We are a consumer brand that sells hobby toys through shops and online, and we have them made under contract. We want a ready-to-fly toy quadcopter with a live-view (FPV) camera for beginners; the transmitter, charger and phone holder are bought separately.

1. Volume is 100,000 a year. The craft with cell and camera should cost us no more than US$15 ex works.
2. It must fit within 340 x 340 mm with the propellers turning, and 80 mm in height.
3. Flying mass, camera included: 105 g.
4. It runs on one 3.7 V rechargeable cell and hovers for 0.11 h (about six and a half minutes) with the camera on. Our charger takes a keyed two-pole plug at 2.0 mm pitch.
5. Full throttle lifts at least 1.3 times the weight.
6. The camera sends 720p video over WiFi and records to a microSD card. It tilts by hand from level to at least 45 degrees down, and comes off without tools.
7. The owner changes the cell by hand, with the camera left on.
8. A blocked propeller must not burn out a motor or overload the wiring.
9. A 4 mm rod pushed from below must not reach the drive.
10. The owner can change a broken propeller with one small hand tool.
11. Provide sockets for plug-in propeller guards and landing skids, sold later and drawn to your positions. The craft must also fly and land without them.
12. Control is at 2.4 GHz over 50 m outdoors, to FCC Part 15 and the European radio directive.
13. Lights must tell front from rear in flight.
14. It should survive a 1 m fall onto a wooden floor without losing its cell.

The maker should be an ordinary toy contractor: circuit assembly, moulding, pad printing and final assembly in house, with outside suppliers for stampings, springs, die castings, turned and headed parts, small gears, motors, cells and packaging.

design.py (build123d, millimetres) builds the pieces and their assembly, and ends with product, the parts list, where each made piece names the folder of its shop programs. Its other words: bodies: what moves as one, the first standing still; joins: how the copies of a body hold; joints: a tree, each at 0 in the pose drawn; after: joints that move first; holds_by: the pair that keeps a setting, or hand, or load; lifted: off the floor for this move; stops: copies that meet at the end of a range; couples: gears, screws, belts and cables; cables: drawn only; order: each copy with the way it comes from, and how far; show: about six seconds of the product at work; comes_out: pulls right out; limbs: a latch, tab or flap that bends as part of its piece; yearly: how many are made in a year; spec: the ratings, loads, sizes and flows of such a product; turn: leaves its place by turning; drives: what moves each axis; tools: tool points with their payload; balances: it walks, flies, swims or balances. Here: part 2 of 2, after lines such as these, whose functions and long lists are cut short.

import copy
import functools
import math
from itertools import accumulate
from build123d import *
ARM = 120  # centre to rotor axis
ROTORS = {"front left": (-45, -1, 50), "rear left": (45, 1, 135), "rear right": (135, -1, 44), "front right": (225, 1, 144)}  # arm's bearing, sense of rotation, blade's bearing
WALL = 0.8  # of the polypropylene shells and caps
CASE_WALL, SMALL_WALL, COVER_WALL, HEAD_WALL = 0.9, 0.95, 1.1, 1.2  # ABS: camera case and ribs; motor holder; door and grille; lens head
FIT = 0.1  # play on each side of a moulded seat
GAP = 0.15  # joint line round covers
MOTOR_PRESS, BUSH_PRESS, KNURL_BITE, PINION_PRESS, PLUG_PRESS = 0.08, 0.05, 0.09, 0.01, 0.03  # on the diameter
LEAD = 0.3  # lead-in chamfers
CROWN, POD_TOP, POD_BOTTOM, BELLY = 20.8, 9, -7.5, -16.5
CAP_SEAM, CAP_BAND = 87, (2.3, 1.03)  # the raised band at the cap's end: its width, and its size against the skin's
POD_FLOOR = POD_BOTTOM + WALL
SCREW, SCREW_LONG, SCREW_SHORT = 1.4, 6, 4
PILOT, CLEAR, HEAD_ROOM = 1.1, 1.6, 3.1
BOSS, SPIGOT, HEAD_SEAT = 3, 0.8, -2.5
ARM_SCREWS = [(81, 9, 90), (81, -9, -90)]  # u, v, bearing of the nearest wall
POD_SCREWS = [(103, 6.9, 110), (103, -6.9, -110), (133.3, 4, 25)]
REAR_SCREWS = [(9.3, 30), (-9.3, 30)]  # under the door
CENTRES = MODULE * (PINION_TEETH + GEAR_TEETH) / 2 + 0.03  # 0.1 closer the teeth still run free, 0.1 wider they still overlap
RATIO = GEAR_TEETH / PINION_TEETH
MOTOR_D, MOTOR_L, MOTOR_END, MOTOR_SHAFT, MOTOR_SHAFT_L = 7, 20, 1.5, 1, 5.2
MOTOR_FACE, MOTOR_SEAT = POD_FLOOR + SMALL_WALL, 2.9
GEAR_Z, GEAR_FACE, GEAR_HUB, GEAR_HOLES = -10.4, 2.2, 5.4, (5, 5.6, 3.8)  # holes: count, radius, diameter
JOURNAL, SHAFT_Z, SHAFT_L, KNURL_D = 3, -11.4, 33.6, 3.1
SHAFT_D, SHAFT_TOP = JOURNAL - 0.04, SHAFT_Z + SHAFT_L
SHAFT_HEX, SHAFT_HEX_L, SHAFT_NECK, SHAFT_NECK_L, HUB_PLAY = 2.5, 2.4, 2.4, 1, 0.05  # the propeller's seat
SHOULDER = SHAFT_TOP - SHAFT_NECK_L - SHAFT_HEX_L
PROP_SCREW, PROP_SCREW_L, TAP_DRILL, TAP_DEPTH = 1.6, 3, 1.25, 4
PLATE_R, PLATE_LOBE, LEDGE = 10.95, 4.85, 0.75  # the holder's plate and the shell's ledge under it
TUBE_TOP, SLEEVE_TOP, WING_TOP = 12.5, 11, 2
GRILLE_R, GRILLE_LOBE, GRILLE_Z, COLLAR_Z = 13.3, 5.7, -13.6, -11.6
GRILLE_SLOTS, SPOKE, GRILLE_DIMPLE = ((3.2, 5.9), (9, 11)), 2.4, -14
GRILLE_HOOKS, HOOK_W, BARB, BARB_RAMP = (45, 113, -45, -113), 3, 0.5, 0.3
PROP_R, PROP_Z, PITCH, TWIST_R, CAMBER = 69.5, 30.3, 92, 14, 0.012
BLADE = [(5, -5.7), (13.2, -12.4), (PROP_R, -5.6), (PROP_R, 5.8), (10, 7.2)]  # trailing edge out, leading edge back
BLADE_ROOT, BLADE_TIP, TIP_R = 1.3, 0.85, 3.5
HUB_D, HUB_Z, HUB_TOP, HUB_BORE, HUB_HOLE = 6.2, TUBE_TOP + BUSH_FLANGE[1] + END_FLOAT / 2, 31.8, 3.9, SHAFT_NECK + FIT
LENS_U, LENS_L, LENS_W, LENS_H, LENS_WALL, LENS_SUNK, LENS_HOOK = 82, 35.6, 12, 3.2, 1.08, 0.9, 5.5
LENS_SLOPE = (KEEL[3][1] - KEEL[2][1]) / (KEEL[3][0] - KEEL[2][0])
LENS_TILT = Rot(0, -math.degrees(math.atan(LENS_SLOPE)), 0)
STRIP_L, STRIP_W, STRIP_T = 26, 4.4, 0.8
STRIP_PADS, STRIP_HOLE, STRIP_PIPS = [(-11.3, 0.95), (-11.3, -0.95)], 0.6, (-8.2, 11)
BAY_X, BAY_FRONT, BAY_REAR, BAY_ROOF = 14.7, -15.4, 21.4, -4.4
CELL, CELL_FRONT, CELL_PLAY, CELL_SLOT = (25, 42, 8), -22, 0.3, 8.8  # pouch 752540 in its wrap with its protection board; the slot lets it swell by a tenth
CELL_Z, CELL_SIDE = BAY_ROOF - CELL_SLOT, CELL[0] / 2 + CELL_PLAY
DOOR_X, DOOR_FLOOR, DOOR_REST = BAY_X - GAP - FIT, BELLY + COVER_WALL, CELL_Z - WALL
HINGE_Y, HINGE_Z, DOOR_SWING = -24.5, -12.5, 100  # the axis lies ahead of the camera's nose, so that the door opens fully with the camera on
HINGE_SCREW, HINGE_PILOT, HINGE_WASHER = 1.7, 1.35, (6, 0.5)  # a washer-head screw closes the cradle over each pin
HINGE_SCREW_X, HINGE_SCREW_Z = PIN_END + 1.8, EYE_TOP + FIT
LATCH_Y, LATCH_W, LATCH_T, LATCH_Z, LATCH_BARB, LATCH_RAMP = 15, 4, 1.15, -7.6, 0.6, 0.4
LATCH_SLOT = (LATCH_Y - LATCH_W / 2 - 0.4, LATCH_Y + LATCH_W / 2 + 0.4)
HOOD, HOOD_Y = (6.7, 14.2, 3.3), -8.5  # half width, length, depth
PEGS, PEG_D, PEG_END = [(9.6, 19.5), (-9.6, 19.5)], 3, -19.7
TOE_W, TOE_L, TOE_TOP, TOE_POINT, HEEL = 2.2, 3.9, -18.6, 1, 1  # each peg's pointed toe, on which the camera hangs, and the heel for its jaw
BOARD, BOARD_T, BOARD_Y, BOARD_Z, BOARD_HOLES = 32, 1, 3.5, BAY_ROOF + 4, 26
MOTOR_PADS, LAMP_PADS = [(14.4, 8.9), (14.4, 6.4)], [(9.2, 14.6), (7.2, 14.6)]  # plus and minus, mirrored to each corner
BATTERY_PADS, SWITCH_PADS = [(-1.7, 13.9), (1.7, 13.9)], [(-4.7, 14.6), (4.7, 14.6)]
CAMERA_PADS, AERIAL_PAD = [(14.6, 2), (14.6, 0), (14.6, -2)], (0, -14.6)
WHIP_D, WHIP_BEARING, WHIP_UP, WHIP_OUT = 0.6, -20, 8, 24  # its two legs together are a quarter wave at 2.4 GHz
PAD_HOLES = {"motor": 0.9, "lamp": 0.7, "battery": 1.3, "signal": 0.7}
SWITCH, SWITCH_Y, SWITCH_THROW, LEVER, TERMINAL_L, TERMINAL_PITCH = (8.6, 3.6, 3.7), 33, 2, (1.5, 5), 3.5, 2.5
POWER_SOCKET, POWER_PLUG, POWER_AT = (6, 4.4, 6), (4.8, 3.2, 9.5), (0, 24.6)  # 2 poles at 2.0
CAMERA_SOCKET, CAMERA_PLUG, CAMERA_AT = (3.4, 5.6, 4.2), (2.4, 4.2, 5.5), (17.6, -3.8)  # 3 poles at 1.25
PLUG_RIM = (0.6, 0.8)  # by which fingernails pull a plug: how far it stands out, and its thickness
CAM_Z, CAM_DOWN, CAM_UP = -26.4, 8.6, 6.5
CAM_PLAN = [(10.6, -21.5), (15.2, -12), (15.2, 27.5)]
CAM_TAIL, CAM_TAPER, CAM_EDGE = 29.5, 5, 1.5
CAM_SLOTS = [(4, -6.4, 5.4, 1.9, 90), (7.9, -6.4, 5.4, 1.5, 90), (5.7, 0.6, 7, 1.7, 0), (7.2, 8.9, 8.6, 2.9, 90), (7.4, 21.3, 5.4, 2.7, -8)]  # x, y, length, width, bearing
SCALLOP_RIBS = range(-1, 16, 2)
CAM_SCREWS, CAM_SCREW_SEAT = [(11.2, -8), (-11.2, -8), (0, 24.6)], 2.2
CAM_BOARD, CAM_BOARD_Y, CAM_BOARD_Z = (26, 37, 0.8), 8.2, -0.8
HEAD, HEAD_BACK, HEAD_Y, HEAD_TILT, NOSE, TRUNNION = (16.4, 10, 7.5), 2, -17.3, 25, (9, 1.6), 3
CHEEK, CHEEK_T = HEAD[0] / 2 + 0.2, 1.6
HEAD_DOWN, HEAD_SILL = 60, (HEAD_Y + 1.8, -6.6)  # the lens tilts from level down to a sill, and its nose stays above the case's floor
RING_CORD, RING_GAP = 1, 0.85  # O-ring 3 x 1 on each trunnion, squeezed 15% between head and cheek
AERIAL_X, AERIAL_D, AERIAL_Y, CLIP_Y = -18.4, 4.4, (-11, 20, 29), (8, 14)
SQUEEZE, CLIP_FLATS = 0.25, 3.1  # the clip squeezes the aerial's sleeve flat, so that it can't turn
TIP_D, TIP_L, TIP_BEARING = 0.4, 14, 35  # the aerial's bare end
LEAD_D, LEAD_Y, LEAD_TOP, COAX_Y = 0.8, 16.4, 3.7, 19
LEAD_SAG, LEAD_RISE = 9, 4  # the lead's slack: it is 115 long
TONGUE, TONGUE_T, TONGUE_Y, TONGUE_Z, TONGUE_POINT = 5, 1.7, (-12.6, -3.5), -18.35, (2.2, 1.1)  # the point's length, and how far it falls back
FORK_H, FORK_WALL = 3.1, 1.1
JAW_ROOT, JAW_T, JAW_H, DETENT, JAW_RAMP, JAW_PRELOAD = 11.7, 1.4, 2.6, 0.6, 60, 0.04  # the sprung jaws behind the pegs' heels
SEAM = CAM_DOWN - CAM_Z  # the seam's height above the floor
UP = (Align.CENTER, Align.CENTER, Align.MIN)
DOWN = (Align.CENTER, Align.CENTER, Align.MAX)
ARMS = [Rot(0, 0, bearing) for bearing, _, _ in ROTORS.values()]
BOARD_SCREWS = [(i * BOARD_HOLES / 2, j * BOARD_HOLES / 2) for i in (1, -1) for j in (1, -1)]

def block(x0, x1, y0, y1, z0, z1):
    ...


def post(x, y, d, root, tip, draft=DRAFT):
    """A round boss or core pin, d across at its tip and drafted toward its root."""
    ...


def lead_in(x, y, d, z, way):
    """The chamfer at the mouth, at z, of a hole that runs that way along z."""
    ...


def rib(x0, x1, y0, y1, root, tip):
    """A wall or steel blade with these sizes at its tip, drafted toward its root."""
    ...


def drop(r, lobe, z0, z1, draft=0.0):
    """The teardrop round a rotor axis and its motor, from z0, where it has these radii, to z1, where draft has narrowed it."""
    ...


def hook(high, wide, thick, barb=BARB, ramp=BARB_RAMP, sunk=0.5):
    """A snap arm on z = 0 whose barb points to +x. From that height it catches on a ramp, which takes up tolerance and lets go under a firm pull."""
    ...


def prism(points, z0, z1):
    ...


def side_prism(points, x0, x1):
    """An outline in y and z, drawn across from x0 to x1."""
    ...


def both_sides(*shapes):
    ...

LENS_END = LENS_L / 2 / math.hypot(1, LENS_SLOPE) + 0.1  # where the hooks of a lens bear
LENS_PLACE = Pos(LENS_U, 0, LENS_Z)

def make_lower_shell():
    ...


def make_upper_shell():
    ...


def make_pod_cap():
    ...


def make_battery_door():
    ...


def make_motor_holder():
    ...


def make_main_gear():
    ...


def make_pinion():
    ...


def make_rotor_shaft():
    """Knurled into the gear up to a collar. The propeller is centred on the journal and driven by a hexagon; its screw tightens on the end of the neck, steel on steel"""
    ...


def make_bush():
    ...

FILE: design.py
def make_motor():
    with BuildPart() as can:
        Cylinder(MOTOR_D / 2, MOTOR_L - MOTOR_END, align=UP)
        chamfer(can.edges().sort_by(Axis.Z)[0], 0.3)
        Hole(MOTOR_SHAFT / 2 + 0.025)
    return can.part


def make_motor_end():
    """The shaft's end lies open in it, so that an anvil pin backs the shaft while the pinion is pressed on"""
    with BuildPart() as end:
        Cylinder(MOTOR_D / 2 - 0.1, MOTOR_END, align=UP)
        chamfer(end.edges().sort_by(Axis.Z)[-1], 0.3)
        Hole(MOTOR_SHAFT / 2 + FIT)
    return end.part


def make_motor_rotor():
    with BuildPart() as rotor:
        Cylinder(MOTOR_SHAFT / 2, MOTOR_SHAFT_L + MOTOR_L - LEAD, align=UP)
        chamfer(rotor.edges().sort_by(Axis.Z)[0], 0.1)
    return rotor.part


@functools.cache
def make_gear_grille():
    top = GRILLE_Z + COVER_WALL
    with BuildPart() as grille:
        add(drop(GRILLE_R, GRILLE_LOBE, GRILLE_Z, COLLAR_Z))
        fillet(grille.edges().group_by(Axis.Z)[0], 0.6)
        add(drop(GRILLE_R - COVER_WALL, GRILLE_LOBE - COVER_WALL, top, COLLAR_Z), mode=Mode.SUBTRACT)
        with BuildSketch(Plane.XY.offset(GRILLE_Z)) as slots:
            for inner, outer in GRILLE_SLOTS[::-1]:
                Circle(outer)
                Circle(inner, mode=Mode.SUBTRACT)
            with PolarLocations(0, 2, angular_range=180):
                Rectangle(2 * GRILLE_R, SPOKE, mode=Mode.SUBTRACT)
            fillet(slots.vertices(), 0.5)
        extrude(amount=COVER_WALL, mode=Mode.SUBTRACT)
        add(post(0, 0, 4.6, GRILLE_Z, GRILLE_Z - 0.5, 0.6))
        add(post(GRILLE_DIMPLE, 0, 2.6, top, top + 0.25, 1))
        add(post(GRILLE_DIMPLE, 0, 1.4, GRILLE_Z - 0.1, GRILLE_Z + 0.15, 3), mode=Mode.SUBTRACT)
        with Locations(*[Rot(0, 0, a) for a in GRILLE_HOOKS]):
            add(block(PLATE_R + 0.4, GRILLE_R - 0.5, -HOOK_W / 2, HOOK_W / 2, top, COLLAR_Z))
            add(block(PLATE_R - 1, PLATE_R + FIT + 0.11, -HOOK_W / 2 - 0.15, HOOK_W / 2 + 0.15, GRILLE_Z, top), mode=Mode.SUBTRACT)
            with Locations(Pos(PLATE_R + FIT, 0, top) * Rot(0, 0, 180)):
                add(hook(MOTOR_FACE - top, HOOK_W, SMALL_WALL))
    return grille.part


def blade_line(r, hand, half=14):
    """The camber line at radius r as three Bezier points, and the blade's thickness at each."""
    slope = hand * PITCH / (2 * math.pi) * r / (r * r + TWIST_R ** 2)
    thick, sag = BLADE_ROOT + (BLADE_TIP - BLADE_ROOT) * math.sin(math.pi / 2 * abs(r) / 72) ** 2, CAMBER * half ** 2
    thin = 0.003 * half ** 2
    return [(Vector(r, y, PROP_Z + slope * y - k * sag), thick - k * thin) for y, k in ((-half, 1), (0, -1), (half, 1))]


BLADE_STATIONS = [4.5 * k for k in range(-16, 17)]


def propeller(hand):
    """hand 1 turns anticlockwise, seen from above."""
    sections = []
    for r in BLADE_STATIONS:
        top, under = ([p + Vector(0, 0, way * t / 2) for p, t in blade_line(r, hand)] for way in (1, -1))
        sections.append(Wire([Edge.make_bezier(*top), Edge.make_line(top[2], under[2]), Edge.make_bezier(*under[::-1]), Edge.make_line(under[0], top[0])]))
    with BuildPart() as prop:
        with BuildSketch(Plane.XY.offset(HUB_Z)) as plan:
            Polygon(*[(way * r, way * hand * c) for way in (1, -1) for r, c in BLADE][::hand], align=None)
            for r, radius in ((PROP_R, TIP_R), (BLADE[1][0], 2), (BLADE[4][0], 30)):
                fillet([c for c in plan.vertices() if abs(abs(c.X) - r) < 0.01], radius)
        extrude(amount=30)
        add(Solid.make_loft(sections), mode=Mode.INTERSECT)
        add([post(0, 0, HUB_D - 0.3, PROP_Z, HUB_Z), post(0, 0, HUB_D, PROP_Z, HUB_TOP, 0)])
        add([post(0, 0, HUB_BORE, HUB_TOP + 1, SHAFT_TOP), post(0, 0, HUB_HOLE, SHAFT_TOP, SHOULDER, 0), post(0, 0, SHAFT_D + HUB_PLAY, HUB_Z, SHOULDER, 0), lead_in(0, 0, SHAFT_D + HUB_PLAY, HUB_Z, 1)], mode=Mode.SUBTRACT)
        with BuildSketch(Plane.XY.offset(SHOULDER)):
            RegularPolygon((SHAFT_HEX + HUB_PLAY) / 2, 6, major_radius=False)
        extrude(amount=SHAFT_HEX_L, mode=Mode.SUBTRACT)
    return prop.part


@functools.cache
def make_propeller_a():
    return propeller(-1)


@functools.cache
def make_propeller_b():
    return propeller(1)


# ---------------------------------------------------------------- lamps and electrics
def lens_dome(wall):
    with BuildPart() as dome:
        with BuildSketch(Plane(LENS_TILT)):
            SlotOverall(LENS_L - 2 * wall, LENS_W - 2 * wall)
        extrude(amount=LENS_H - wall, dir=-Plane(LENS_TILT).z_dir, taper=9)
        fillet(dome.faces().sort_by(Axis((0, 0, 0), Plane(LENS_TILT).z_dir))[0].edges(), 2.8 - wall)
    return dome.part


@functools.cache
def make_lens():
    with BuildPart() as lens:
        add(lens_dome(0))
        add(lens_dome(LENS_WALL), mode=Mode.SUBTRACT)
        with Locations(LENS_TILT):  # two pips keep the lamp board in its trough
            add([post(x, 0, 1.2, 0.5 - LENS_H, 0, 0.15) for x in STRIP_PIPS])
        for way in (1, -1):
            with Locations(Pos(way * LENS_END, 0, way * LENS_END * LENS_SLOPE) * Rot(0, 0, 90 - 90 * way)):
                add(hook(LENS_HOOK, HOOK_W, LENS_WALL))
    return lens.part


def make_lamp_board():
    with BuildPart() as board:
        with BuildSketch():
            Rectangle(STRIP_L, STRIP_W)
            with Locations(*STRIP_PADS):
                Circle(STRIP_HOLE / 2, mode=Mode.SUBTRACT)
        extrude(amount=STRIP_T)
    return board.part


def corner(bearing, pads):
    """The pads on the side of the arm with that bearing."""
    return [(math.copysign(x, math.cos(math.radians(bearing))), math.copysign(y, math.sin(math.radians(bearing)))) for x, y in pads]


def make_main_board():
    holes = {"battery": BATTERY_PADS, "signal": SWITCH_PADS + CAMERA_PADS + [AERIAL_PAD],
             "motor": [p for bearing, _, _ in ROTORS.values() for p in corner(bearing, MOTOR_PADS)], "lamp": [p for bearing, _, _ in ROTORS.values() for p in corner(bearing, LAMP_PADS)]}
    with BuildPart() as board:
        with BuildSketch():
            RectangleRounded(BOARD, BOARD, 2)
            with Locations(*BOARD_SCREWS):
                Circle(CLEAR / 2, mode=Mode.SUBTRACT)
            for kind, places in holes.items():
                with Locations(*places):
                    Circle(PAD_HOLES[kind] / 2, mode=Mode.SUBTRACT)
        extrude(amount=BOARD_T)
    return board.part


def make_wire_aerial():
    with BuildPart() as whip:
        with BuildLine(Plane.XZ):
            FilletPolyline((0, 0), (0, WHIP_UP), (WHIP_OUT, WHIP_UP), radius=3)
        with BuildSketch():
            Circle(WHIP_D / 2)
        sweep()
    return whip.part


def make_switch():
    w, d, h = SWITCH
    with BuildPart() as switch:
        Box(w, d, h)
        Box(3 + SWITCH_THROW, d - 1, LEVER[0] + 0.7, mode=Mode.SUBTRACT)
        add(block(-(LEVER[0] + SWITCH_THROW) / 2, (LEVER[0] + SWITCH_THROW) / 2, 0, d, -LEVER[0] / 2 - FIT, LEVER[0] / 2 + FIT), mode=Mode.SUBTRACT)
        add([block(x - 0.3, x + 0.3, -d / 2 - TERMINAL_L, -d / 2, -0.15, 0.15) for x in (-TERMINAL_PITCH, 0, TERMINAL_PITCH)])
    return switch.part


def make_switch_lever():
    with BuildPart() as lever:
        Box(3, SWITCH[1] - 1.1, LEVER[0] + 0.6)
        add(block(-LEVER[0] / 2, LEVER[0] / 2, 0, SWITCH[1] / 2 + LEVER[1], -LEVER[0] / 2, LEVER[0] / 2))
    return lever.part


def keyed(width, depth):
    """A plug's section: one corner is cut, so that it goes in one way only."""
    with BuildSketch() as section:
        Rectangle(width, depth)
        chamfer(section.vertices().sort_by(Axis((0, 0, 0), (1, 1, 0)))[-1], 0.7)
    return section.sketch


def socket(size, mouth, pins):
    """A wire-to-wire socket, mouth down."""
    with BuildPart() as housing:
        Box(*size, align=UP)
        extrude(keyed(*mouth[:2]), amount=size[2] - 1.2, dir=(0, 0, 1), mode=Mode.SUBTRACT)
        add([post(x, y, 0.5, size[2], size[2] + 1.2, 0) for x, y in pins])
    return housing.part


def plug(size):
    with BuildPart() as housing:
        extrude(keyed(size[0] + PLUG_PRESS, size[1] + PLUG_PRESS), amount=size[2], dir=(0, 0, -1))
        chamfer(housing.edges().group_by(Axis.Z)[-1], 0.3)
        with Locations((0, 0, -size[2])):
            Box(size[0] + 2 * PLUG_RIM[0], size[1] + 2 * PLUG_RIM[0], PLUG_RIM[1], align=UP)
    return housing.part


POWER_PINS, CAMERA_PINS = [(-1, 0), (1, 0)], [(0, 1.25), (0, 0), (0, -1.25)]


def make_battery():
    with BuildPart() as cell:
        Box(*CELL, align=(Align.CENTER, Align.MIN, Align.MIN))
        fillet(cell.edges(), 1.5)
    return cell.part


# ---------------------------------------------------------------- camera
@functools.cache
def camera_body(side, wall):
    """The case above (1) or below (-1) its seam, solid; with wall, the room in it."""
    with BuildPart() as body:
        with BuildSketch() as plan:
            with BuildLine():
                Polyline(*[(-x, y) for x, y in CAM_PLAN[::-1]], *CAM_PLAN)
                ThreePointArc(CAM_PLAN[-1], (0, CAM_TAIL), (-CAM_PLAN[-1][0], CAM_PLAN[-1][1]))
            make_face()
            fillet(plan.vertices().group_by(Axis.Y)[1], 12)
            fillet([c for c in plan.vertices() if not -20 < c.Y < 20], 2.8)
            if wall:
                offset(amount=-wall)
        extrude(amount=(CAM_UP if side > 0 else CAM_DOWN) - wall, dir=(0, 0, side), taper=CAM_TAPER)
        fillet(body.edges().group_by(Axis.Z)[0 if side < 0 else -1], CAM_EDGE - wall)
    return body.part


def scallop(wall):
    """The ribbed thumb rest along the lower edge of the case."""
    return Solid.make_sphere(27 + wall, Plane((CAM_PLAN[-1][0] + 16.6, 7, -CAM_DOWN - 17.2), z_dir=(0, 1, 0)))


def rim_notches(side):
    """Half the aerial's seat, and half the eyes of the trunnions and their rings. In the case the way of the aerial's cable; in the lid the slot for a microSD card and the slit that grips the lead."""
    across = lambda r, half: Solid.make_cylinder(r, 2 * half, Plane((-half, HEAD_Y, 0), z_dir=(1, 0, 0)))
    seats = [Solid.make_cylinder(AERIAL_D / 2 - SQUEEZE, 8, Plane((AERIAL_X, CLIP_Y[0] - 1, 0), z_dir=(0, 1, 0))) & block(-30, 0, 0, 30, -CLIP_FLATS / 2, CLIP_FLATS / 2),
             across(TRUNNION / 2 + FIT, CHEEK + CHEEK_T + GAP), across(TRUNNION / 2 + RING_CORD + GAP, HEAD[0] / 2 + RING_GAP)]
    return seats + ([block(13, 17, 1, 13, -1, 1.6), block(-17, -13, LEAD_Y - LEAD_D / 2, LEAD_Y + LEAD_D / 2, -1, LEAD_TOP + LEAD_D / 2)] if side > 0 else [block(-17, -13, COAX_Y - 0.6, COAX_Y + 0.6, -1.1, 1)])


def head_bay(side):
    return rib(0.1 - CHEEK, CHEEK - 0.1, -30, *((CAM_PLAN[0][1] + 2.5, -1, HEAD[1] / 2 + FIT) if side > 0 else (HEAD_SILL[0], 1, -CAM_DOWN - 1)))


def camera_half(side):
    """What the case and its lid share: the shell, the bay for the lens head with half its eyes, and half the aerial's clip."""
    deep, clip = CAM_UP if side > 0 else CAM_DOWN, AERIAL_D / 2 - SQUEEZE + CASE_WALL + 0.1
    with BuildPart() as room:
        add(camera_body(side, CASE_WALL))
        add([rib(way * CHEEK, way * (CHEEK + CHEEK_T), CAM_PLAN[0][1], HEAD_Y + 3.7, side * deep, 0) for way in (1, -1)], mode=Mode.SUBTRACT)
        add([post(x, y, HEAD_ROOM + 2 * CASE_WALL, deep, 0) if side > 0 else post(x, y, BOSS + 0.2, -deep, CAM_BOARD_Z) for x, y in CAM_SCREWS], mode=Mode.SUBTRACT)
        if side < 0:
            add([scallop(CASE_WALL), block(-CHEEK - 0.5, CHEEK + 0.5, HEAD_SILL[0] - 0.5, HEAD_SILL[0] + CASE_WALL + 0.1, -deep, HEAD_SILL[1])], mode=Mode.SUBTRACT)
    with BuildPart() as half:
        add(camera_body(side, 0))
        with BuildSketch(Plane.XZ.offset(-CLIP_Y[0])):
            with Locations((AERIAL_X, 0)):
                Circle(clip)
                Rectangle(4.5, 2 * clip - 2, align=(Align.MIN, Align.CENTER))
            split(bisect_by=Plane.XZ, keep=Keep.BOTTOM if side > 0 else Keep.TOP)
        extrude(amount=CLIP_Y[0] - CLIP_Y[1])
        add(room.part, mode=Mode.SUBTRACT)
        add([*rim_notches(side), head_bay(side)], mode=Mode.SUBTRACT)
    return half.part


@functools.cache
def make_camera_case():
    with BuildPart() as case:
        add(camera_half(-1))
        add(scallop(0), mode=Mode.SUBTRACT)
        add([(block(10, 16, y - 0.45, y + 0.45, -CAM_DOWN, -2) & scallop(0.2) & camera_body(-1, 0.05)) - scallop(-0.3) for y in SCALLOP_RIBS])
        with BuildSketch(Plane.XY.offset(-CAM_DOWN)):
            for x, y, length, width, bearing in CAM_SLOTS:
                with Locations(Pos(x, y) * Rot(0, 0, bearing), Pos(-x, y) * Rot(0, 0, -bearing)):
                    SlotOverall(length, width)
            with Locations((0, 11.8)):
                RectangleRounded(4, 14.4, 0.8)
            with Locations((10.3, -12)):
                Circle(0.5)
        extrude(amount=CASE_WALL + 0.1, mode=Mode.SUBTRACT)
        add([post(x, y, PILOT, 0, CASE_WALL - CAM_DOWN, 0) for x, y in CAM_SCREWS], mode=Mode.SUBTRACT)
    return case.part


JAW_X, JAW_Z, HOOK_Z = PEGS[0][0] + PEG_D / 2 + FIT, CAM_UP + FORK_H - JAW_H, TOE_TOP + FIT - CAM_Z
JAW_END = PEGS[0][1] + HEEL + 3


def fork_windows(over=0.0):
    """The windows in the lid through which the undersides of hooks and jaws are moulded."""
    x, y = PEGS[0]
    return both_sides(block(x - PEG_D / 2 - FIT, JAW_X - 0.8, y - TOE_L - 0.2, y - PEG_D / 2 + 0.1, CAM_UP - 1.5, HOOK_Z + over), block(JAW_X - 0.9, JAW_X + JAW_T + GAP, JAW_ROOT, JAW_END + GAP, CAM_UP - 1.5, JAW_Z + over / 2))


def fork():
    """A hook that hangs on a peg's toe and stops on the peg, a flared guide, and a sprung jaw whose steep barb draws the heel home"""
    (x, y), top = PEGS[0], CAM_UP + FORK_H
    guide, face, post_y, barb = x - PEG_D / 2 - FIT, y - PEG_D / 2, y - TOE_L - 0.2, JAW_X - FIT - DETENT
    ramp = lambda u: (u, y + HEEL - JAW_PRELOAD + (JAW_X - FIT - u) / math.tan(math.radians(JAW_RAMP)))
    with BuildPart() as mount:
        add([prism([(guide - FORK_WALL, post_y - FORK_WALL), (JAW_X - 1, post_y - FORK_WALL), (JAW_X - 1, post_y), (guide, post_y), (guide, y + 1), (guide - 0.6, y + 2.5), (guide - FORK_WALL, y + 2.5)], CAM_UP, top),
             side_prism([(post_y, HOOK_Z), (face - 0.4, HOOK_Z), (face, HOOK_Z + 0.4), (face, top), (post_y, top)], guide, JAW_X - 1),
             block(JAW_X - 0.8, JAW_X + JAW_T + 0.4, JAW_ROOT - 1.6, JAW_ROOT, CAM_UP, top),
             prism([(JAW_X, JAW_ROOT), (JAW_X + JAW_T, JAW_ROOT), (JAW_X + JAW_T, JAW_END), (JAW_X + 0.7, JAW_END), (barb, ramp(barb)[1] + 0.3), ramp(barb), ramp(JAW_X)], JAW_Z, top)])
    return mount.part


@functools.cache
def make_camera_lid():
    under, edge, (run, fall), tip = TONGUE_Z - CAM_Z, TONGUE / 2 + 0.2, TONGUE_POINT, TONGUE_Y[1]
    with BuildPart() as tongue:
        add(side_prism([(TONGUE_Y[0], CAM_UP), (TONGUE_Y[0] + TONGUE_T, CAM_UP), (TONGUE_Y[0] + TONGUE_T, under), (tip - run, under), (tip, under + fall), (tip, under + TONGUE_T), (TONGUE_Y[0], under + TONGUE_T)], -TONGUE / 2, TONGUE / 2))
        add(both_sides(prism([(TONGUE / 2, tip - run), (TONGUE / 2, tip), (TONGUE / 2 - fall, tip)], under, under + TONGUE_T)), mode=Mode.SUBTRACT)
    with BuildPart() as lid:
        add(camera_half(1))
        add([s for x, y in CAM_SCREWS for s in (post(x, y, HEAD_ROOM, CAM_UP + 1, CAM_SCREW_SEAT), post(x, y, CLEAR, -1, CAM_UP, 0))], mode=Mode.SUBTRACT)
        # the pointed tongue that goes into the door's pocket, over its ribbed moulding window
        add([block(-edge, edge, TONGUE_Y[0] + TONGUE_T, tip + 0.2, CAM_UP - 2, CAM_UP + 1), *fork_windows()], mode=Mode.SUBTRACT)
        add([tongue.part, *both_sides(fork(), block(edge + 0.1, edge + 1.2, TONGUE_Y[0] + 0.8, tip + 3, CAM_UP - 2.6, CAM_UP - 0.5))])
    return lid.part


@functools.cache
def make_lens_head():
    """Looks along +z; it tilts about x."""
    (w, h, deep), front = HEAD, HEAD[2] - HEAD_BACK
    with BuildPart() as head:
        with BuildSketch():
            RectangleRounded(w, h, 1.2)
        extrude(amount=front, taper=1)
        fillet(head.edges().group_by(Axis.Z)[-1], 1)
        with BuildSketch():
            RectangleRounded(w, h, 1.2)
        extrude(amount=-HEAD_BACK)
        with BuildSketch(Plane.YZ):
            Circle(TRUNNION / 2)
        extrude(amount=CHEEK + CHEEK_T - 0.1, both=True)
        add(post(0, 0, NOSE[0] - 0.6, front - 0.5, front + NOSE[1], 0.16))
        fillet(head.edges().group_by(Axis.Z)[-1], 1)
        add([rib(1.35 - w / 2, w / 2 - 1.35, 1.3 - h / 2, h / 2 - 1.3, -HEAD_BACK - 1, front - HEAD_WALL),
             post(0, 0, 6 + 2 * FIT, 0, front + NOSE[1] - HEAD_WALL, 0), post(0, 0, 2.6, 0, front + NOSE[1] + 1, 0)], mode=Mode.SUBTRACT)
    return head.part


def make_friction_ring():
    with BuildPart() as ring:
        Torus((TRUNNION + RING_CORD) / 2, RING_CORD / 2)
    return ring.part


def make_image_sensor():
    """Sensor and lens barrel"""
    with BuildPart() as sensor:
        Box(7, 7, 3.5, align=DOWN)
        Cylinder(3, NOSE[1], align=UP)
        Cylinder(1.2, NOSE[1] + 0.5, align=UP)
    return sensor.part


def make_camera_module():
    """Encoder, WiFi radio and card socket on one board"""
    w, length, t = CAM_BOARD
    with BuildPart() as module:
        with BuildSketch():
            with Locations((0, CAM_BOARD_Y)):
                RectangleRounded(w, length, 2)
            with Locations(*CAM_SCREWS):
                Circle(CLEAR / 2, mode=Mode.SUBTRACT)
        extrude(amount=t)
        add([block(-2, w / 2, 0.5, 13.5, t, t + 1.7), block(-5, 5, -7, 3, -1.2, 0), block(-8, 5, 6, 19, -1.8, 0)])
    return module.part


def make_aerial():
    front, step, rear = AERIAL_Y
    waist = [(AERIAL_D / 2 - squeeze, y) for squeeze, y in zip((0, SQUEEZE, SQUEEZE, 0), sorted(2 * CLIP_Y))]  # its soft sleeve is drawn as the clip squeezes it
    with BuildPart() as aerial:
        with BuildSketch():
            Polygon((0, front), (1.3, front), (1.5, front + 6), (AERIAL_D / 2, front + 8), *waist, (AERIAL_D / 2, step), (1.4, step + 2), (1.3, rear), (0, rear), align=None)
        revolve(axis=Axis.Y)
        add([block(-AERIAL_D, AERIAL_D, *CLIP_Y, way * CLIP_FLATS / 2, way * AERIAL_D) for way in (1, -1)], mode=Mode.SUBTRACT)
    return aerial.part


def make_aerial_tip():
    with BuildPart() as tip:
        with BuildLine():
            FilletPolyline((0, 0), (0, 2), Vector(0, 2) + Vector(TIP_L, 0).rotate(Axis.Z, TIP_BEARING), radius=2)
        with BuildSketch(Plane.XZ):
            Circle(TIP_D / 2)
        sweep()
    return tip.part

def make_screw(d, length, head, high, point):
    """A cross-recessed pan head screw."""
    with BuildPart() as screw:
        with BuildSketch(Plane.XZ):
            Polygon((0, -length), (d / 2 - point[0], -length), (d / 2, point[1] - length), (d / 2, 0), (head / 2, 0), (head / 2, 0.55 * high), (0.35 * head, high), (0, high), align=None)
        revolve(axis=Axis.Z)
        with BuildSketch(Plane.XY.offset(high)):
            with PolarLocations(0, 2, angular_range=180):
                Rectangle(0.6 * head, 0.13 * head)
        extrude(amount=-0.6 * high, mode=Mode.SUBTRACT)
    return screw.part


def make_hinge_screw():
    with BuildPart() as screw:
        add(make_screw(HINGE_SCREW, SCREW_SHORT, 3.2, 1.6, (0.3, 0.5)))
        Cylinder(HINGE_WASHER[0] / 2, HINGE_WASHER[1], align=UP)
    return screw.part


# ---------------------------------------------------------------- where things sit
BODY = Pos(0, 0, SEAM)
ON_ARM = [BODY * arm for arm in ARMS]
ON_AXIS = [arm * Pos(ARM, 0) for arm in ON_ARM]
ON_MOTOR = [axis * Pos(-CENTRES, 0, MOTOR_FACE) for axis in ON_AXIS]
ON_BLADE = [axis * Rot(0, 0, blade - bearing) for axis, (bearing, _, blade) in zip(ON_AXIS, ROTORS.values())]
ON_STRIP = [arm * LENS_PLACE * LENS_TILT * Pos(0, 0, STRIP_T) * Rot(180, 0, 0) for arm in ON_ARM]
ON_BOARD = BODY * Pos(0, BOARD_Y, BOARD_Z)
ON_SWITCH = BODY * Pos(0, SWITCH_Y, SWITCH[2] / 2)
ON_POWER = BODY * Pos(*POWER_AT, BAY_ROOF + WALL)
ON_VIDEO = BODY * Pos(*CAMERA_AT, BELLY + WALL)
ON_CAMERA = BODY * Pos(0, 0, CAM_Z)
ON_HEAD = ON_CAMERA * Pos(0, HEAD_Y) * Rot(90 + HEAD_TILT, 0, 0)
FLIP = Rot(180, 0, 0)

if __name__ == "__main__":
    screw, short_screw = (make_screw(SCREW, length, 2.7, 1.16, (0.55, 1.12)) for length in (SCREW_LONG, SCREW_SHORT))
    prop_screw = make_screw(PROP_SCREW, PROP_SCREW_L, 3.2, 1.3, (0.2, 0.2))
    bush, motor, motor_end, motor_rotor = make_bush(), make_motor(), make_motor_end(), make_motor_rotor()
    pinion, shaft, strip = make_pinion(), make_rotor_shaft(), make_lamp_board()
    assembly = Compound(children=[
        BODY * make_lower_shell(),  # Lower shell-1
        BODY * make_upper_shell(),  # Upper shell-1
        *[arm * make_pod_cap() for arm in ON_ARM],  # Pod cap
        *[axis * make_motor_holder() for axis in ON_AXIS],  # Motor holder
        *[axis * place * bush for axis in ON_AXIS for place in (Pos(0, 0, POD_FLOOR) * FLIP, Pos(0, 0, TUBE_TOP))],  # Bush
        *[at * motor for at in ON_MOTOR],  # Motor
        *[at * Pos(0, 0, MOTOR_L - MOTOR_END) * motor_end for at in ON_MOTOR],  # Motor end cap
        *[at * Pos(0, 0, -MOTOR_SHAFT_L) * motor_rotor for at in ON_MOTOR],  # Motor rotor
        *[at * Pos(0, 0, -MOTOR_SHAFT_L) * pinion for at in ON_MOTOR],  # Pinion
        *[axis * Pos(0, 0, GEAR_Z) * make_main_gear() for axis in ON_AXIS],  # Main gear
        *[at * Pos(0, 0, SHAFT_Z) * shaft for at in ON_BLADE],  # Rotor shaft
        *[at * make_propeller_a() for at in ON_BLADE[::2]],  # Propeller A
        *[at * make_propeller_b() for at in ON_BLADE[1::2]],  # Propeller B
        *[at * Pos(0, 0, SHAFT_TOP) * prop_screw for at in ON_BLADE],  # Propeller screw
        *[axis * make_gear_grille() for axis in ON_AXIS],  # Gear grille
        *[arm * LENS_PLACE * make_lens() for arm in ON_ARM[::3]],  # Orange lens
        *[arm * LENS_PLACE * make_lens() for arm in ON_ARM[1:3]],  # Green lens
        *[at * strip for at in ON_STRIP[::3]],  # Front lamp board
        *[at * strip for at in ON_STRIP[1:3]],  # Rear lamp board
        ON_BOARD * make_main_board(),  # Main board-1
        ON_BOARD * Pos(*AERIAL_PAD) * Rot(0, 0, WHIP_BEARING) * make_wire_aerial(),  # Wire aerial-1
        *[ON_BOARD * Pos(x, y, BOARD_T) * short_screw for x, y in BOARD_SCREWS],  # Board screw
        *[arm * Pos(u, v, HEAD_SEAT) * FLIP * screw for arm in ON_ARM for u, v, _ in POD_SCREWS + ARM_SCREWS],  # Screw
        *[BODY * Pos(x, y, HEAD_SEAT) * FLIP * screw for x, y in REAR_SCREWS],  # Screw
        *[ON_CAMERA * Pos(x, y, CAM_SCREW_SEAT) * screw for x, y in CAM_SCREWS],  # Screw
        ON_SWITCH * make_switch(),  # Switch-1
        ON_SWITCH * Pos(SWITCH_THROW / 2, 0) * make_switch_lever(),  # Switch lever-1
        ON_POWER * socket(POWER_SOCKET, POWER_PLUG, POWER_PINS),  # Battery socket-1
        ON_POWER * Pos(0, 0, POWER_SOCKET[2] - 1.2) * plug(POWER_PLUG),  # Battery plug-1
        ON_VIDEO * socket(CAMERA_SOCKET, CAMERA_PLUG, CAMERA_PINS),  # Camera socket-1
        ON_VIDEO * Pos(0, 0, CAMERA_SOCKET[2] - 1.2) * plug(CAMERA_PLUG),  # Camera plug-1
        BODY * Pos(0, CELL_FRONT, CELL_Z) * make_battery(),  # Battery-1
        BODY * make_battery_door(),  # Battery door-1
        *[BODY * Pos(way * HINGE_SCREW_X, HINGE_Y, HINGE_SCREW_Z) * make_hinge_screw() for way in (1, -1)],  # Hinge screw
        ON_CAMERA * make_camera_case(),  # Camera case-1
        ON_CAMERA * make_camera_lid(),  # Camera lid-1
        ON_CAMERA * Pos(0, 0, CAM_BOARD_Z) * make_camera_module(),  # Camera module-1
        ON_CAMERA * Pos(AERIAL_X, 0) * make_aerial(),  # Aerial-1
        ON_CAMERA * Pos(AERIAL_X, AERIAL_Y[2]) * make_aerial_tip(),  # Aerial tip-1
        ON_HEAD * make_lens_head(),  # Lens head-1
        *[ON_HEAD * Pos(way * (HEAD[0] + RING_GAP) / 2, 0) * Rot(0, 90, 0) * make_friction_ring() for way in (1, -1)],  # Friction ring
        ON_HEAD * Pos(0, 0, HEAD[2] - HEAD_BACK - HEAD_WALL) * make_image_sensor(),  # Image sensor-1
    ])


def at(place, x=0.0, y=0.0, z=0.0):
    return [round(c, 3) for c in (place * Pos(x, y, z)).position]


def toward(place, x, y, z):
    return [round(p - q, 3) for p, q in zip(at(place, x, y, z), at(place))]


def wire(d, colour, *stops):
    """Stops are (place, point, heading) and, where it isn't the frame, the body."""
    return {"d": d, "finish": f"{colour} plastic", "through": [[body[0] if body else "frame", at(place, *point), toward(place, *heading)] for place, point, heading, *body in stops]}


def arm_wires(k, bearing, sense):
    arm, up, down, inward, motor, top = ON_ARM[k], (0, 0, 1), (0, 0, -1), (-1, 0, 0), ARM - CENTRES, MOTOR_FACE + MOTOR_L
    side = 1 if bearing % 180 < 90 else -1  # the side of the arm on which the lamp pads lie
    for n, way in enumerate((1, -1)):
        v = 0.45 * way * side
        yield wire(0.8, (("red", "blue"), ("white", "black"))[sense > 0][n],
                   (arm, (motor - 0.6, 3 * v, top), up), (arm, (motor - 2.6, 1.5 * v, top + 2.5), inward), (arm, (motor - 5.05, v, top - 0.2), down), (arm, (motor - 5.2, v, 8), down),
                   (arm, (motor - 10, v, 3), inward), (arm, (CAP_SEAM, v, 3), inward), (arm, (55, v - 2 * side, 3), inward), (arm, (30, 2 * v - 4 * side, 4.5), inward),
                   (ON_BOARD, (*corner(bearing, MOTOR_PADS)[n], BOARD_T), down))
        x, y = STRIP_PADS[n]
        yield wire(0.6, ("yellow", "black")[n], (ON_STRIP[k], (x, y, 0), down), (arm, (LENS_U + x - 6, -y, -2.5), (-1, 0, 0.3)), (arm, (50, side - 0.6 * y, 0), (-1, 0, 0.2)),
                   (arm, (30, -0.5 * side - 0.6 * y, 5.5), inward), (ON_BOARD, (*corner(bearing, LAMP_PADS)[n], BOARD_T), down))


def other_wires():
    up, down, rear, front = (0, 0, 1), (0, 0, -1), (0, 1, 0), (0, -1, 0)
    for n, (colour, way) in enumerate((("red", -1), ("black", 1))):
        yield wire(1.4, colour, (BODY, (way * 6, CELL_FRONT + CELL[1], CELL_Z + 5), rear), (BODY, (way * 10.5, 26, CELL_Z + 4.6), rear), (BODY, (way * 8, 30, CELL_Z + 2.6), (-way, 0, -0.4)),
                   (BODY, (way * 3.2, 26.8, CELL_Z + 0.3), (-way * 0.7, -0.7, 0)), (ON_POWER, (*POWER_PINS[n], POWER_SOCKET[2] - 1.2 - POWER_PLUG[2]), up))
        yield wire(1.4, colour, (ON_POWER, (*POWER_PINS[n], POWER_SOCKET[2] + 1.2), up), (BODY, (way * 1.4, 21, 8.5), front), (ON_BOARD, (*BATTERY_PADS[n], BOARD_T), down))
        yield wire(0.7, "red", (ON_SWITCH, (TERMINAL_PITCH * (n - 1), 0.5 - SWITCH[1] / 2 - TERMINAL_L, 0.15), up), (BODY, (way * 3.6, 24, 9.5), front), (ON_BOARD, (*SWITCH_PADS[n], BOARD_T), down))
    for n, colour in enumerate(("red", "black", "blue")):
        y = CAMERA_PINS[n][1]
        yield wire(0.7, colour, (ON_VIDEO, (0, y, CAMERA_SOCKET[2] + 1.2), up), (BODY, (19.8, CAMERA_AT[1] + 2 + 1.5 * y, 0), up), (ON_BOARD, (17.2, CAMERA_PADS[n][1] - 0.5, BOARD_T + 4), (-1, 0, 0)), (ON_BOARD, (*CAMERA_PADS[n], BOARD_T), down))
        z = LEAD_TOP - n * LEAD_D
        # the camera's lead sags beside the case and lies loose round its tail and over the aerial, with slack for the wide open door
        round_the_case = [((22, 3, z - LEAD_SAG), (0.3, 1, 0)), ((23, 17, z - LEAD_SAG), rear), ((8, 34 + 0.4 * n, z + LEAD_RISE), (-1, 0.1, 0)), ((-12, 33.5, z + LEAD_RISE), (-1, -0.2, 0)), ((-23, 22.5, z + 2), (0, -1, -0.1)),
                          ((-15.5, LEAD_Y, z), (1, 0, -0.25)), ((-9.6 - 0.9 * n, LEAD_Y, 0), down)]
        yield wire(LEAD_D, colour, (ON_VIDEO, (0, y, CAMERA_SOCKET[2] - 1.2 - CAMERA_PLUG[2]), down), *((ON_CAMERA, *stop, "camera") for stop in round_the_case))
    yield wire(1, "black", *((ON_CAMERA, (x, COAX_Y, -0.5), (1, 0, 0), "camera") for x in (AERIAL_X + AERIAL_D / 2 - 0.1, -CAM_BOARD[0] / 2)))
    yield wire(0.3, "orange", (ON_HEAD, (0, 0, HEAD[2] - HEAD_BACK - HEAD_WALL - 3.5), down, "lens head"), (ON_CAMERA, (0, -12.5, 2), rear, "camera"), (ON_CAMERA, (0, -8.5, 0), down, "camera"))


def tapped(*holes):
    return [{"male": False, "d": d, "pitch": pitch, "from": start, "to": end} for d, pitch, start, end in holes]


def moulded(folder, material="ABS", finish="white plastic"):
    return {"folder": folder, "material": material, "finish": finish}


def copies(name, *numbers):
    return [f"{name}-{n}" for n in numbers]


def put(names, way, travel, **more):
    return {"put": [names] if isinstance(names, str) else names, "from": way, "travel": travel, **more}


ABOVE, BELOW, FOUR = [0, 0, 1], [0, 0, -1], (1, 2, 3, 4)
PROPELLERS = ["Propeller A-1", "Propeller B-1", "Propeller A-2", "Propeller B-2"]
LENSES = ["Orange lens-1", "Green lens-1", "Green lens-2", "Orange lens-2"]
MOTOR = "coreless DC motor 7 x 20, 3.7 V, 50000 rpm, 2 A running, 0.85 ohm, shaft open at the rear"
SLIDE_SWITCH = "slide switch SS-12D00G5, 0.5 A"
AERIAL = "sleeve aerial 2.4 GHz"
CAMERA_SCREWS, RINGS = copies("Screw", 23, 24, 25), copies("Friction ring", 1, 2)
CAMERA = ["Camera case-1", "Camera lid-1", "Camera module-1", "Aerial-1", "Aerial tip-1", *CAMERA_SCREWS]
CAMERA_AWAY = 70  # the camera is free after 8 mm; unplugged, it is taken right away
CATCH_BEND, JAW_BEND = 6, 4.5
HEAD_AXIS, HINGE = at(ON_HEAD), at(BODY, 0, HINGE_Y, HINGE_Z)

product = {
    "name": "Quadcopter with WiFi FPV camera",
    "yearly": 100000,
    "pieces": {
        "Lower shell": moulded("lower_shell", "PP"), "Upper shell": moulded("upper_shell", "PP"), "Pod cap": moulded("pod_cap", "PP"), "Battery door": moulded("battery_door"),
        "Motor holder": moulded("motor_holder"), "Gear grille": moulded("gear_grille"), "Main gear": moulded("main_gear", "acetal (POM)"),
        "Propeller A": moulded("propeller_a", "PP"), "Propeller B": moulded("propeller_b", "PP"),
        "Orange lens": moulded("lens", "PC", "#e07828 translucent plastic"), "Green lens": moulded("lens", "PC", "#40c096 translucent plastic"),
        "Camera case": moulded("camera_case"), "Camera lid": moulded("camera_lid"), "Lens head": moulded("lens_head"),
        "Pinion": {"folder": "pinion", "material": "brass C360", "finish": "brass"},
        "Rotor shaft": {"folder": "rotor_shaft", "material": "cold-heading steel C10C", "finish": "nickel", "threads": tapped((PROP_SCREW, 0.35, [0, 0, SHAFT_L], [0, 0, SHAFT_L - TAP_DEPTH]))},
        "Main board": {"folder": "main_board", "material": "FR4", "finish": "red plastic"},
        "Front lamp board": {"folder": "front_lamp_board", "material": "FR4", "finish": "black plastic"},
        "Rear lamp board": {"folder": "rear_lamp_board", "material": "FR4", "finish": "black plastic"},
        "Bush": {"bought": "flanged sintered bronze bush 3 x 4.5 x 3, oiled", "material": "sintered bronze", "finish": "bronze", "grams": 0.2},
        "Motor": {"bought": MOTOR, "material": "steel", "finish": "nickel", "grams": 3.2},
        "Motor end cap": {"bought": MOTOR, "material": "PA6", "finish": "black plastic", "grams": 0.1},
        "Motor rotor": {"bought": MOTOR, "material": "steel", "finish": "steel", "grams": 0.15},
        "Screw": {"bought": "TAPPING 1.4x6"}, "Board screw": {"bought": "TAPPING 1.4x4"}, "Propeller screw": {"bought": "ISO7045 M1.6x3", "finish": "blackened steel"},
        "Hinge screw": {"bought": "washer-head tapping screw 1.7 x 4, washer 6, cross recess", "material": "steel", "finish": "zinc steel", "grams": 0.22,
                        "threads": [{"male": True, "d": HINGE_SCREW, "pitch": -0.6, "from": [0, 0, 0], "to": [0, 0, -SCREW_SHORT]}]},
        "Friction ring": {"bought": "ORING 3x1"},
        "Switch": {"bought": SLIDE_SWITCH, "material": "steel", "finish": "nickel", "grams": 0.25},
        "Switch lever": {"bought": SLIDE_SWITCH, "material": "PA6", "finish": "black plastic", "grams": 0.05},
        "Battery": {"bought": "lithium polymer cell 752540, 3.7 V 500 mAh 25C, wrapped, with protection board", "material": "lithium polymer", "finish": "aluminium", "grams": 15},
        "Battery socket": {"bought": "power socket, 2 solid pins at 2.0, keyed, 9 A", "material": "PA6", "finish": "white plastic", "grams": 0.15},
        "Battery plug": {"bought": "power plug, 2 poles at 2.0, keyed, 9 A", "material": "PA6", "finish": "white plastic", "grams": 0.2},
        "Camera socket": {"bought": "socket, 3 poles at 1.25, keyed, 1 A", "material": "PA6", "finish": "white plastic", "grams": 0.08},
        "Camera plug": {"bought": "plug, 3 poles at 1.25, keyed, 1 A", "material": "PA6", "finish": "white plastic", "grams": 0.05},
        "Camera module": {"bought": "WiFi camera module 720p with microSD socket, 3.7 V 0.9 W", "material": "FR4", "finish": "dark green plastic", "grams": 2.8},
        "Image sensor": {"bought": "image sensor 720p with lens, on a flexible lead", "material": "PC", "finish": "black plastic", "grams": 0.3},
        "Wire aerial": {"bought": "insulated solid copper wire 0.6, 31 long", "material": "copper", "finish": "white plastic", "grams": 0.05},
        "Aerial": {"bought": AERIAL, "material": "brass", "finish": "black plastic", "grams": 0.9},
        "Aerial tip": {"bought": AERIAL, "material": "copper", "finish": "nickel", "grams": 0.02},
    },
    "bodies": {
        "frame": ["Lower shell-1"],
        **{f"rotor {name}": [PROPELLERS[n - 1], f"Rotor shaft-{n}", f"Main gear-{n}", f"Propeller screw-{n}"] for n, name in zip(FOUR, ROTORS)},
        **{f"motor {name}": [f"Motor rotor-{n}", f"Pinion-{n}"] for n, name in zip(FOUR, ROTORS)},
        "door": ["Battery door-1"], "camera": CAMERA, "lens head": ["Lens head-1", "Image sensor-1", *RINGS], "switch": ["Switch lever-1"],
    },
    "joins": [
        *[pair for n in FOUR for pair in ([f"Bush-{2 * n - 1}", f"Motor holder-{n}", "press"], [f"Bush-{2 * n}", f"Motor holder-{n}", "press"], [f"Motor-{n}", f"Motor holder-{n}", "press"],
                                          [f"Pinion-{n}", f"Motor rotor-{n}", "press"], [f"Main gear-{n}", f"Rotor shaft-{n}", "press"],
                                          [f"Gear grille-{n}", f"Motor holder-{n}", "snap"], [LENSES[n - 1], "Lower shell-1", "snap"])],
        ["Battery socket-1", "Lower shell-1", "snap"], ["Camera socket-1", "Lower shell-1", "snap"], ["Image sensor-1", "Lens head-1", "glue"], ["Wire aerial-1", "Main board-1", "solder"],
        ["Battery plug-1", "Battery socket-1", "press"], ["Camera plug-1", "Camera socket-1", "press"],  # their sprung contacts hold them, and they pull out by hand
    ],
    "joints": [
        *[{"name": f"rotor {name}", "type": "hinge", "on": "frame", "moves": f"rotor {name}", "at": at(axis), "axis": ABOVE} for name, axis in zip(ROTORS, ON_AXIS)],
        *[{"name": f"motor {name}", "type": "hinge", "on": "frame", "moves": f"motor {name}", "at": at(motor), "axis": ABOVE} for name, motor in zip(ROTORS, ON_MOTOR)],
        {"name": "switch", "type": "slide", "on": "frame", "moves": "switch", "at": at(ON_SWITCH), "axis": [1, 0, 0], "range": [-SWITCH_THROW, 0], "holds_by": ["Switch lever-1", "Switch-1"]},
        # A pull of about 6 N on the door's end pushes the catches aside by their ramps; the camera stays on and plugged in
        {"name": "door", "type": "hinge", "on": "frame", "moves": "door", "at": HINGE, "axis": [-1, 0, 0], "range": [0, DOOR_SWING], "holds_by": ["Battery door-1", "Lower shell-1"],
         "after": {"left catch": CATCH_BEND, "right catch": CATCH_BEND}, "lifted": True},
        # The camera clicks on with about 7 N; about 14 N, over 100 times its weight, push the jaws aside and slide it off
        {"name": "camera mount", "type": "slide", "on": "door", "moves": "camera", "at": at(BODY, 0, HOOD_Y, TONGUE_Z), "axis": [0, -1, 0], "range": [0, CAMERA_AWAY], "comes_out": True,
         "holds_by": ["Camera lid-1", "Battery door-1"], "after": {"left jaw": JAW_BEND, "right jaw": JAW_BEND}},
        {"name": "lens tilt", "type": "hinge", "on": "camera", "moves": "lens head", "at": HEAD_AXIS, "axis": [1, 0, 0], "range": [-HEAD_TILT, HEAD_DOWN - HEAD_TILT], "holds_by": [RINGS[0], "Camera case-1"]},
    ],
    "stops": [{"joint": "door", "at": DOOR_SWING, "between": ["Battery door-1", "Lower shell-1"]}],
    "limbs": [limb for name, way in (("left", 1), ("right", -1)) for limb in (
        {"name": f"{name} catch", "of": "Battery door-1", "box": [[min(way * 13, way * 16), LATCH_SLOT[0], DOOR_FLOOR + 0.1], [max(way * 13, way * 16), LATCH_SLOT[1], LATCH_Z + 2]],
         "at": at(BODY, way * (BAY_X - 0.6), LATCH_Y, DOOR_FLOOR), "axis": [0, -way, 0], "range": [0, CATCH_BEND]},
        {"name": f"{name} jaw", "of": "Camera lid-1", "box": [[min(way * (JAW_X - 0.9), way * 14), JAW_ROOT + 0.1, JAW_Z - 0.1], [max(way * (JAW_X - 0.9), way * 14), JAW_END + 1, JAW_Z + JAW_H + 0.1]],
         "at": at(ON_CAMERA, way * (JAW_X + JAW_T / 2), JAW_ROOT, JAW_Z + JAW_H / 2), "axis": [0, 0, -way], "range": [0, JAW_BEND]})],
    "couples": [{"follows": f"motor {name}", "drive": f"rotor {name}", "ratio": -RATIO, "between": [f"Pinion-{n}", f"Main gear-{n}"]} for n, name in zip(FOUR, ROTORS)],
    # A motor gives 0.9 mN m at 1.4 A and 3 mN m stalled, at 4.35 A, times 7 at 90%. A rotor hovers at 4,100 rpm and 3.8 mN m; at 5,050 rpm the four lift 1.5 times the weight.
    # Any one rotor can have its peak; when all four ask at once, the current limit gives each 2 A, or 8.5 mN m.
    "drives": [{"joint": f"rotor {name}", "by": [f"Motor-{n}", f"Motor rotor-{n}"], "rated": 0.0057, "peak": 0.019, "speed": 5050 * 6} for n, name in zip(FOUR, ROTORS)],
    "tools": [{"on": "Battery door-1", "at": at(BODY, 0, HOOD_Y, TONGUE_Z), "payload_kg": 0.009}],
    "balances": True,
    # Rails. VBAT: the cell, 3.7 V, 500 mAh, 12.5 A at most, 3.5 A in hover and 6 A at full throttle; red and black 1.4 leads through the 9 A plug to J1.
    #        VSW: VBAT through the slide switch (on toward -x; two red leads, from its middle and -x terminals to SW1), 0.4 A: regulator, lamps and camera. The motors' current doesn't pass the switch.
    #        +3V0: U4 on VSW, 35 mA: controller U1, gyro and accelerometer U2, current amplifier U5, radio U3 with its white wire aerial on J7.
    # Motors: each lies between VBAT and a power transistor, Q1 to Q4, with a flywheel diode, 1.4 A at full throttle; pads M1 to M4,
    #        red and blue leads for a clockwise rotor, white and black for an anticlockwise one. As in all such toys, the inner leads are soldered to the board, from above.
    # Current limit: all current returns through the shunt R12, which the controller reads through U5. The motors' pulses are staggered, so it sees each motor's step.
    #        It shortens the pulses to keep the four under 8 A (8.4 A with VSW, against the plug's 9), and stops them all when one has drawn over 3 A for 0.2 s: a blocked motor warms by 2 K.
    # Lamps: Q5 switches all four boards on VSW, 25 mA each; yellow and black leads to J2 to J5.
    # Camera: VSW, ground and the shutter signal on J6, three leads through the camera's plug, 0.25 A.
    # Stop: the switch takes the controller's supply away, and R1 to R4 then hold the motors off. There is no brake, encoder or fan.
    "cables": [*(lead for k, (bearing, sense, _) in enumerate(ROTORS.values()) for lead in arm_wires(k, bearing, sense)), *other_wires()],
    "order": [
        {"put": ["Lower shell-1"]},
        put([*copies("Front lamp board", 1, 2), *copies("Rear lamp board", 1, 2)], BELOW, 15),
        put(LENSES, BELOW, 20),
        *[step for n in FOUR for step in (
            {"group": f"motor {n}", "steps": [{"put": [f"Motor-{n}", f"Motor end cap-{n}", f"Motor rotor-{n}"]}, put(f"Pinion-{n}", BELOW, 8)]},  # pressed flush, the shaft's rear end on an anvil pin
            {"group": f"spindle {n}", "steps": [{"put": [f"Rotor shaft-{n}"]}, put(f"Main gear-{n}", BELOW, 8)]},  # pressed up to the collar
            {"group": f"drive {n}", "steps": [
                {"put": [f"Motor holder-{n}"]}, put(f"Bush-{2 * n - 1}", BELOW, 8), put(f"Bush-{2 * n}", ABOVE, 8), put(f"@motor {n}", ABOVE, 30), put(f"@spindle {n}", BELOW, 38)]},
            put(f"@drive {n}", ABOVE, 20))],
        put(["Battery socket-1", "Camera socket-1"], ABOVE, 25), put(["Switch-1", "Switch lever-1"], ABOVE, 10),
        {"group": "board", "steps": [{"put": ["Main board-1"]}, put("Wire aerial-1", ABOVE, 5)]}, put("@board", ABOVE, 10), put(copies("Board screw", *FOUR), ABOVE, 10),
        put("Battery-1", [0, 1, 0], 65), put("Battery plug-1", BELOW, 20),  # the owner does this through the open door
        {"put": ["Battery door-1"], "turn": {"at": HINGE, "axis": [-1, 0, 0], "angle": DOOR_SWING - 2}, "path": [[0, 0.45, 1.4], [0, 10.2, 0], [0, 0, -25]]},  # wide open, it is hooked into its cradles
        put(copies("Hinge screw", 1, 2), ABOVE, 25),
        put(copies("Pod cap", *FOUR), ABOVE, 30), put("Upper shell-1", ABOVE, 35), put(copies("Screw", *range(1, 21)), BELOW, 25),
        put(copies("Screw", 21, 22), BELOW, 25),  # in the bay's roof, with the door still swung open
        put(copies("Gear grille", *FOUR), BELOW, 15), put(PROPELLERS, ABOVE, 15), put(copies("Propeller screw", *FOUR), ABOVE, 18),
        {"group": "head", "steps": [{"put": ["Lens head-1"]}, put("Image sensor-1", toward(ON_HEAD, 0, 0, -1), 12), put(RINGS[0], [1, 0, 0], 5), put(RINGS[1], [-1, 0, 0], 5)]},
        {"group": "camera", "steps": [{"put": ["Camera case-1"]}, put("Camera module-1", ABOVE, 10), put(["Aerial-1", "Aerial tip-1"], ABOVE, 10), put("@head", ABOVE, 15), put("Camera lid-1", ABOVE, 15), put(CAMERA_SCREWS, ABOVE, 15)]},
        put("@camera", [0, -1, 0], 70), put("Camera plug-1", BELOW, 20),
    ],
    "show": [{"move": {"switch": -SWITCH_THROW, "lens tilt": -HEAD_TILT}, "seconds": 0.6}, {"light": True, "seconds": 0.4},
             {"move": {f"rotor {name}": sense * 360 for name, (_, sense, _) in ROTORS.items()}, "seconds": 1.4},
             {"move": {f"rotor {name}": sense * 2880 for name, (_, sense, _) in ROTORS.items()}, "seconds": 3.6, "steady": True}],
    "spec": {"grams": 105, "volts": 3.7, "run_hours": 0.11},
}
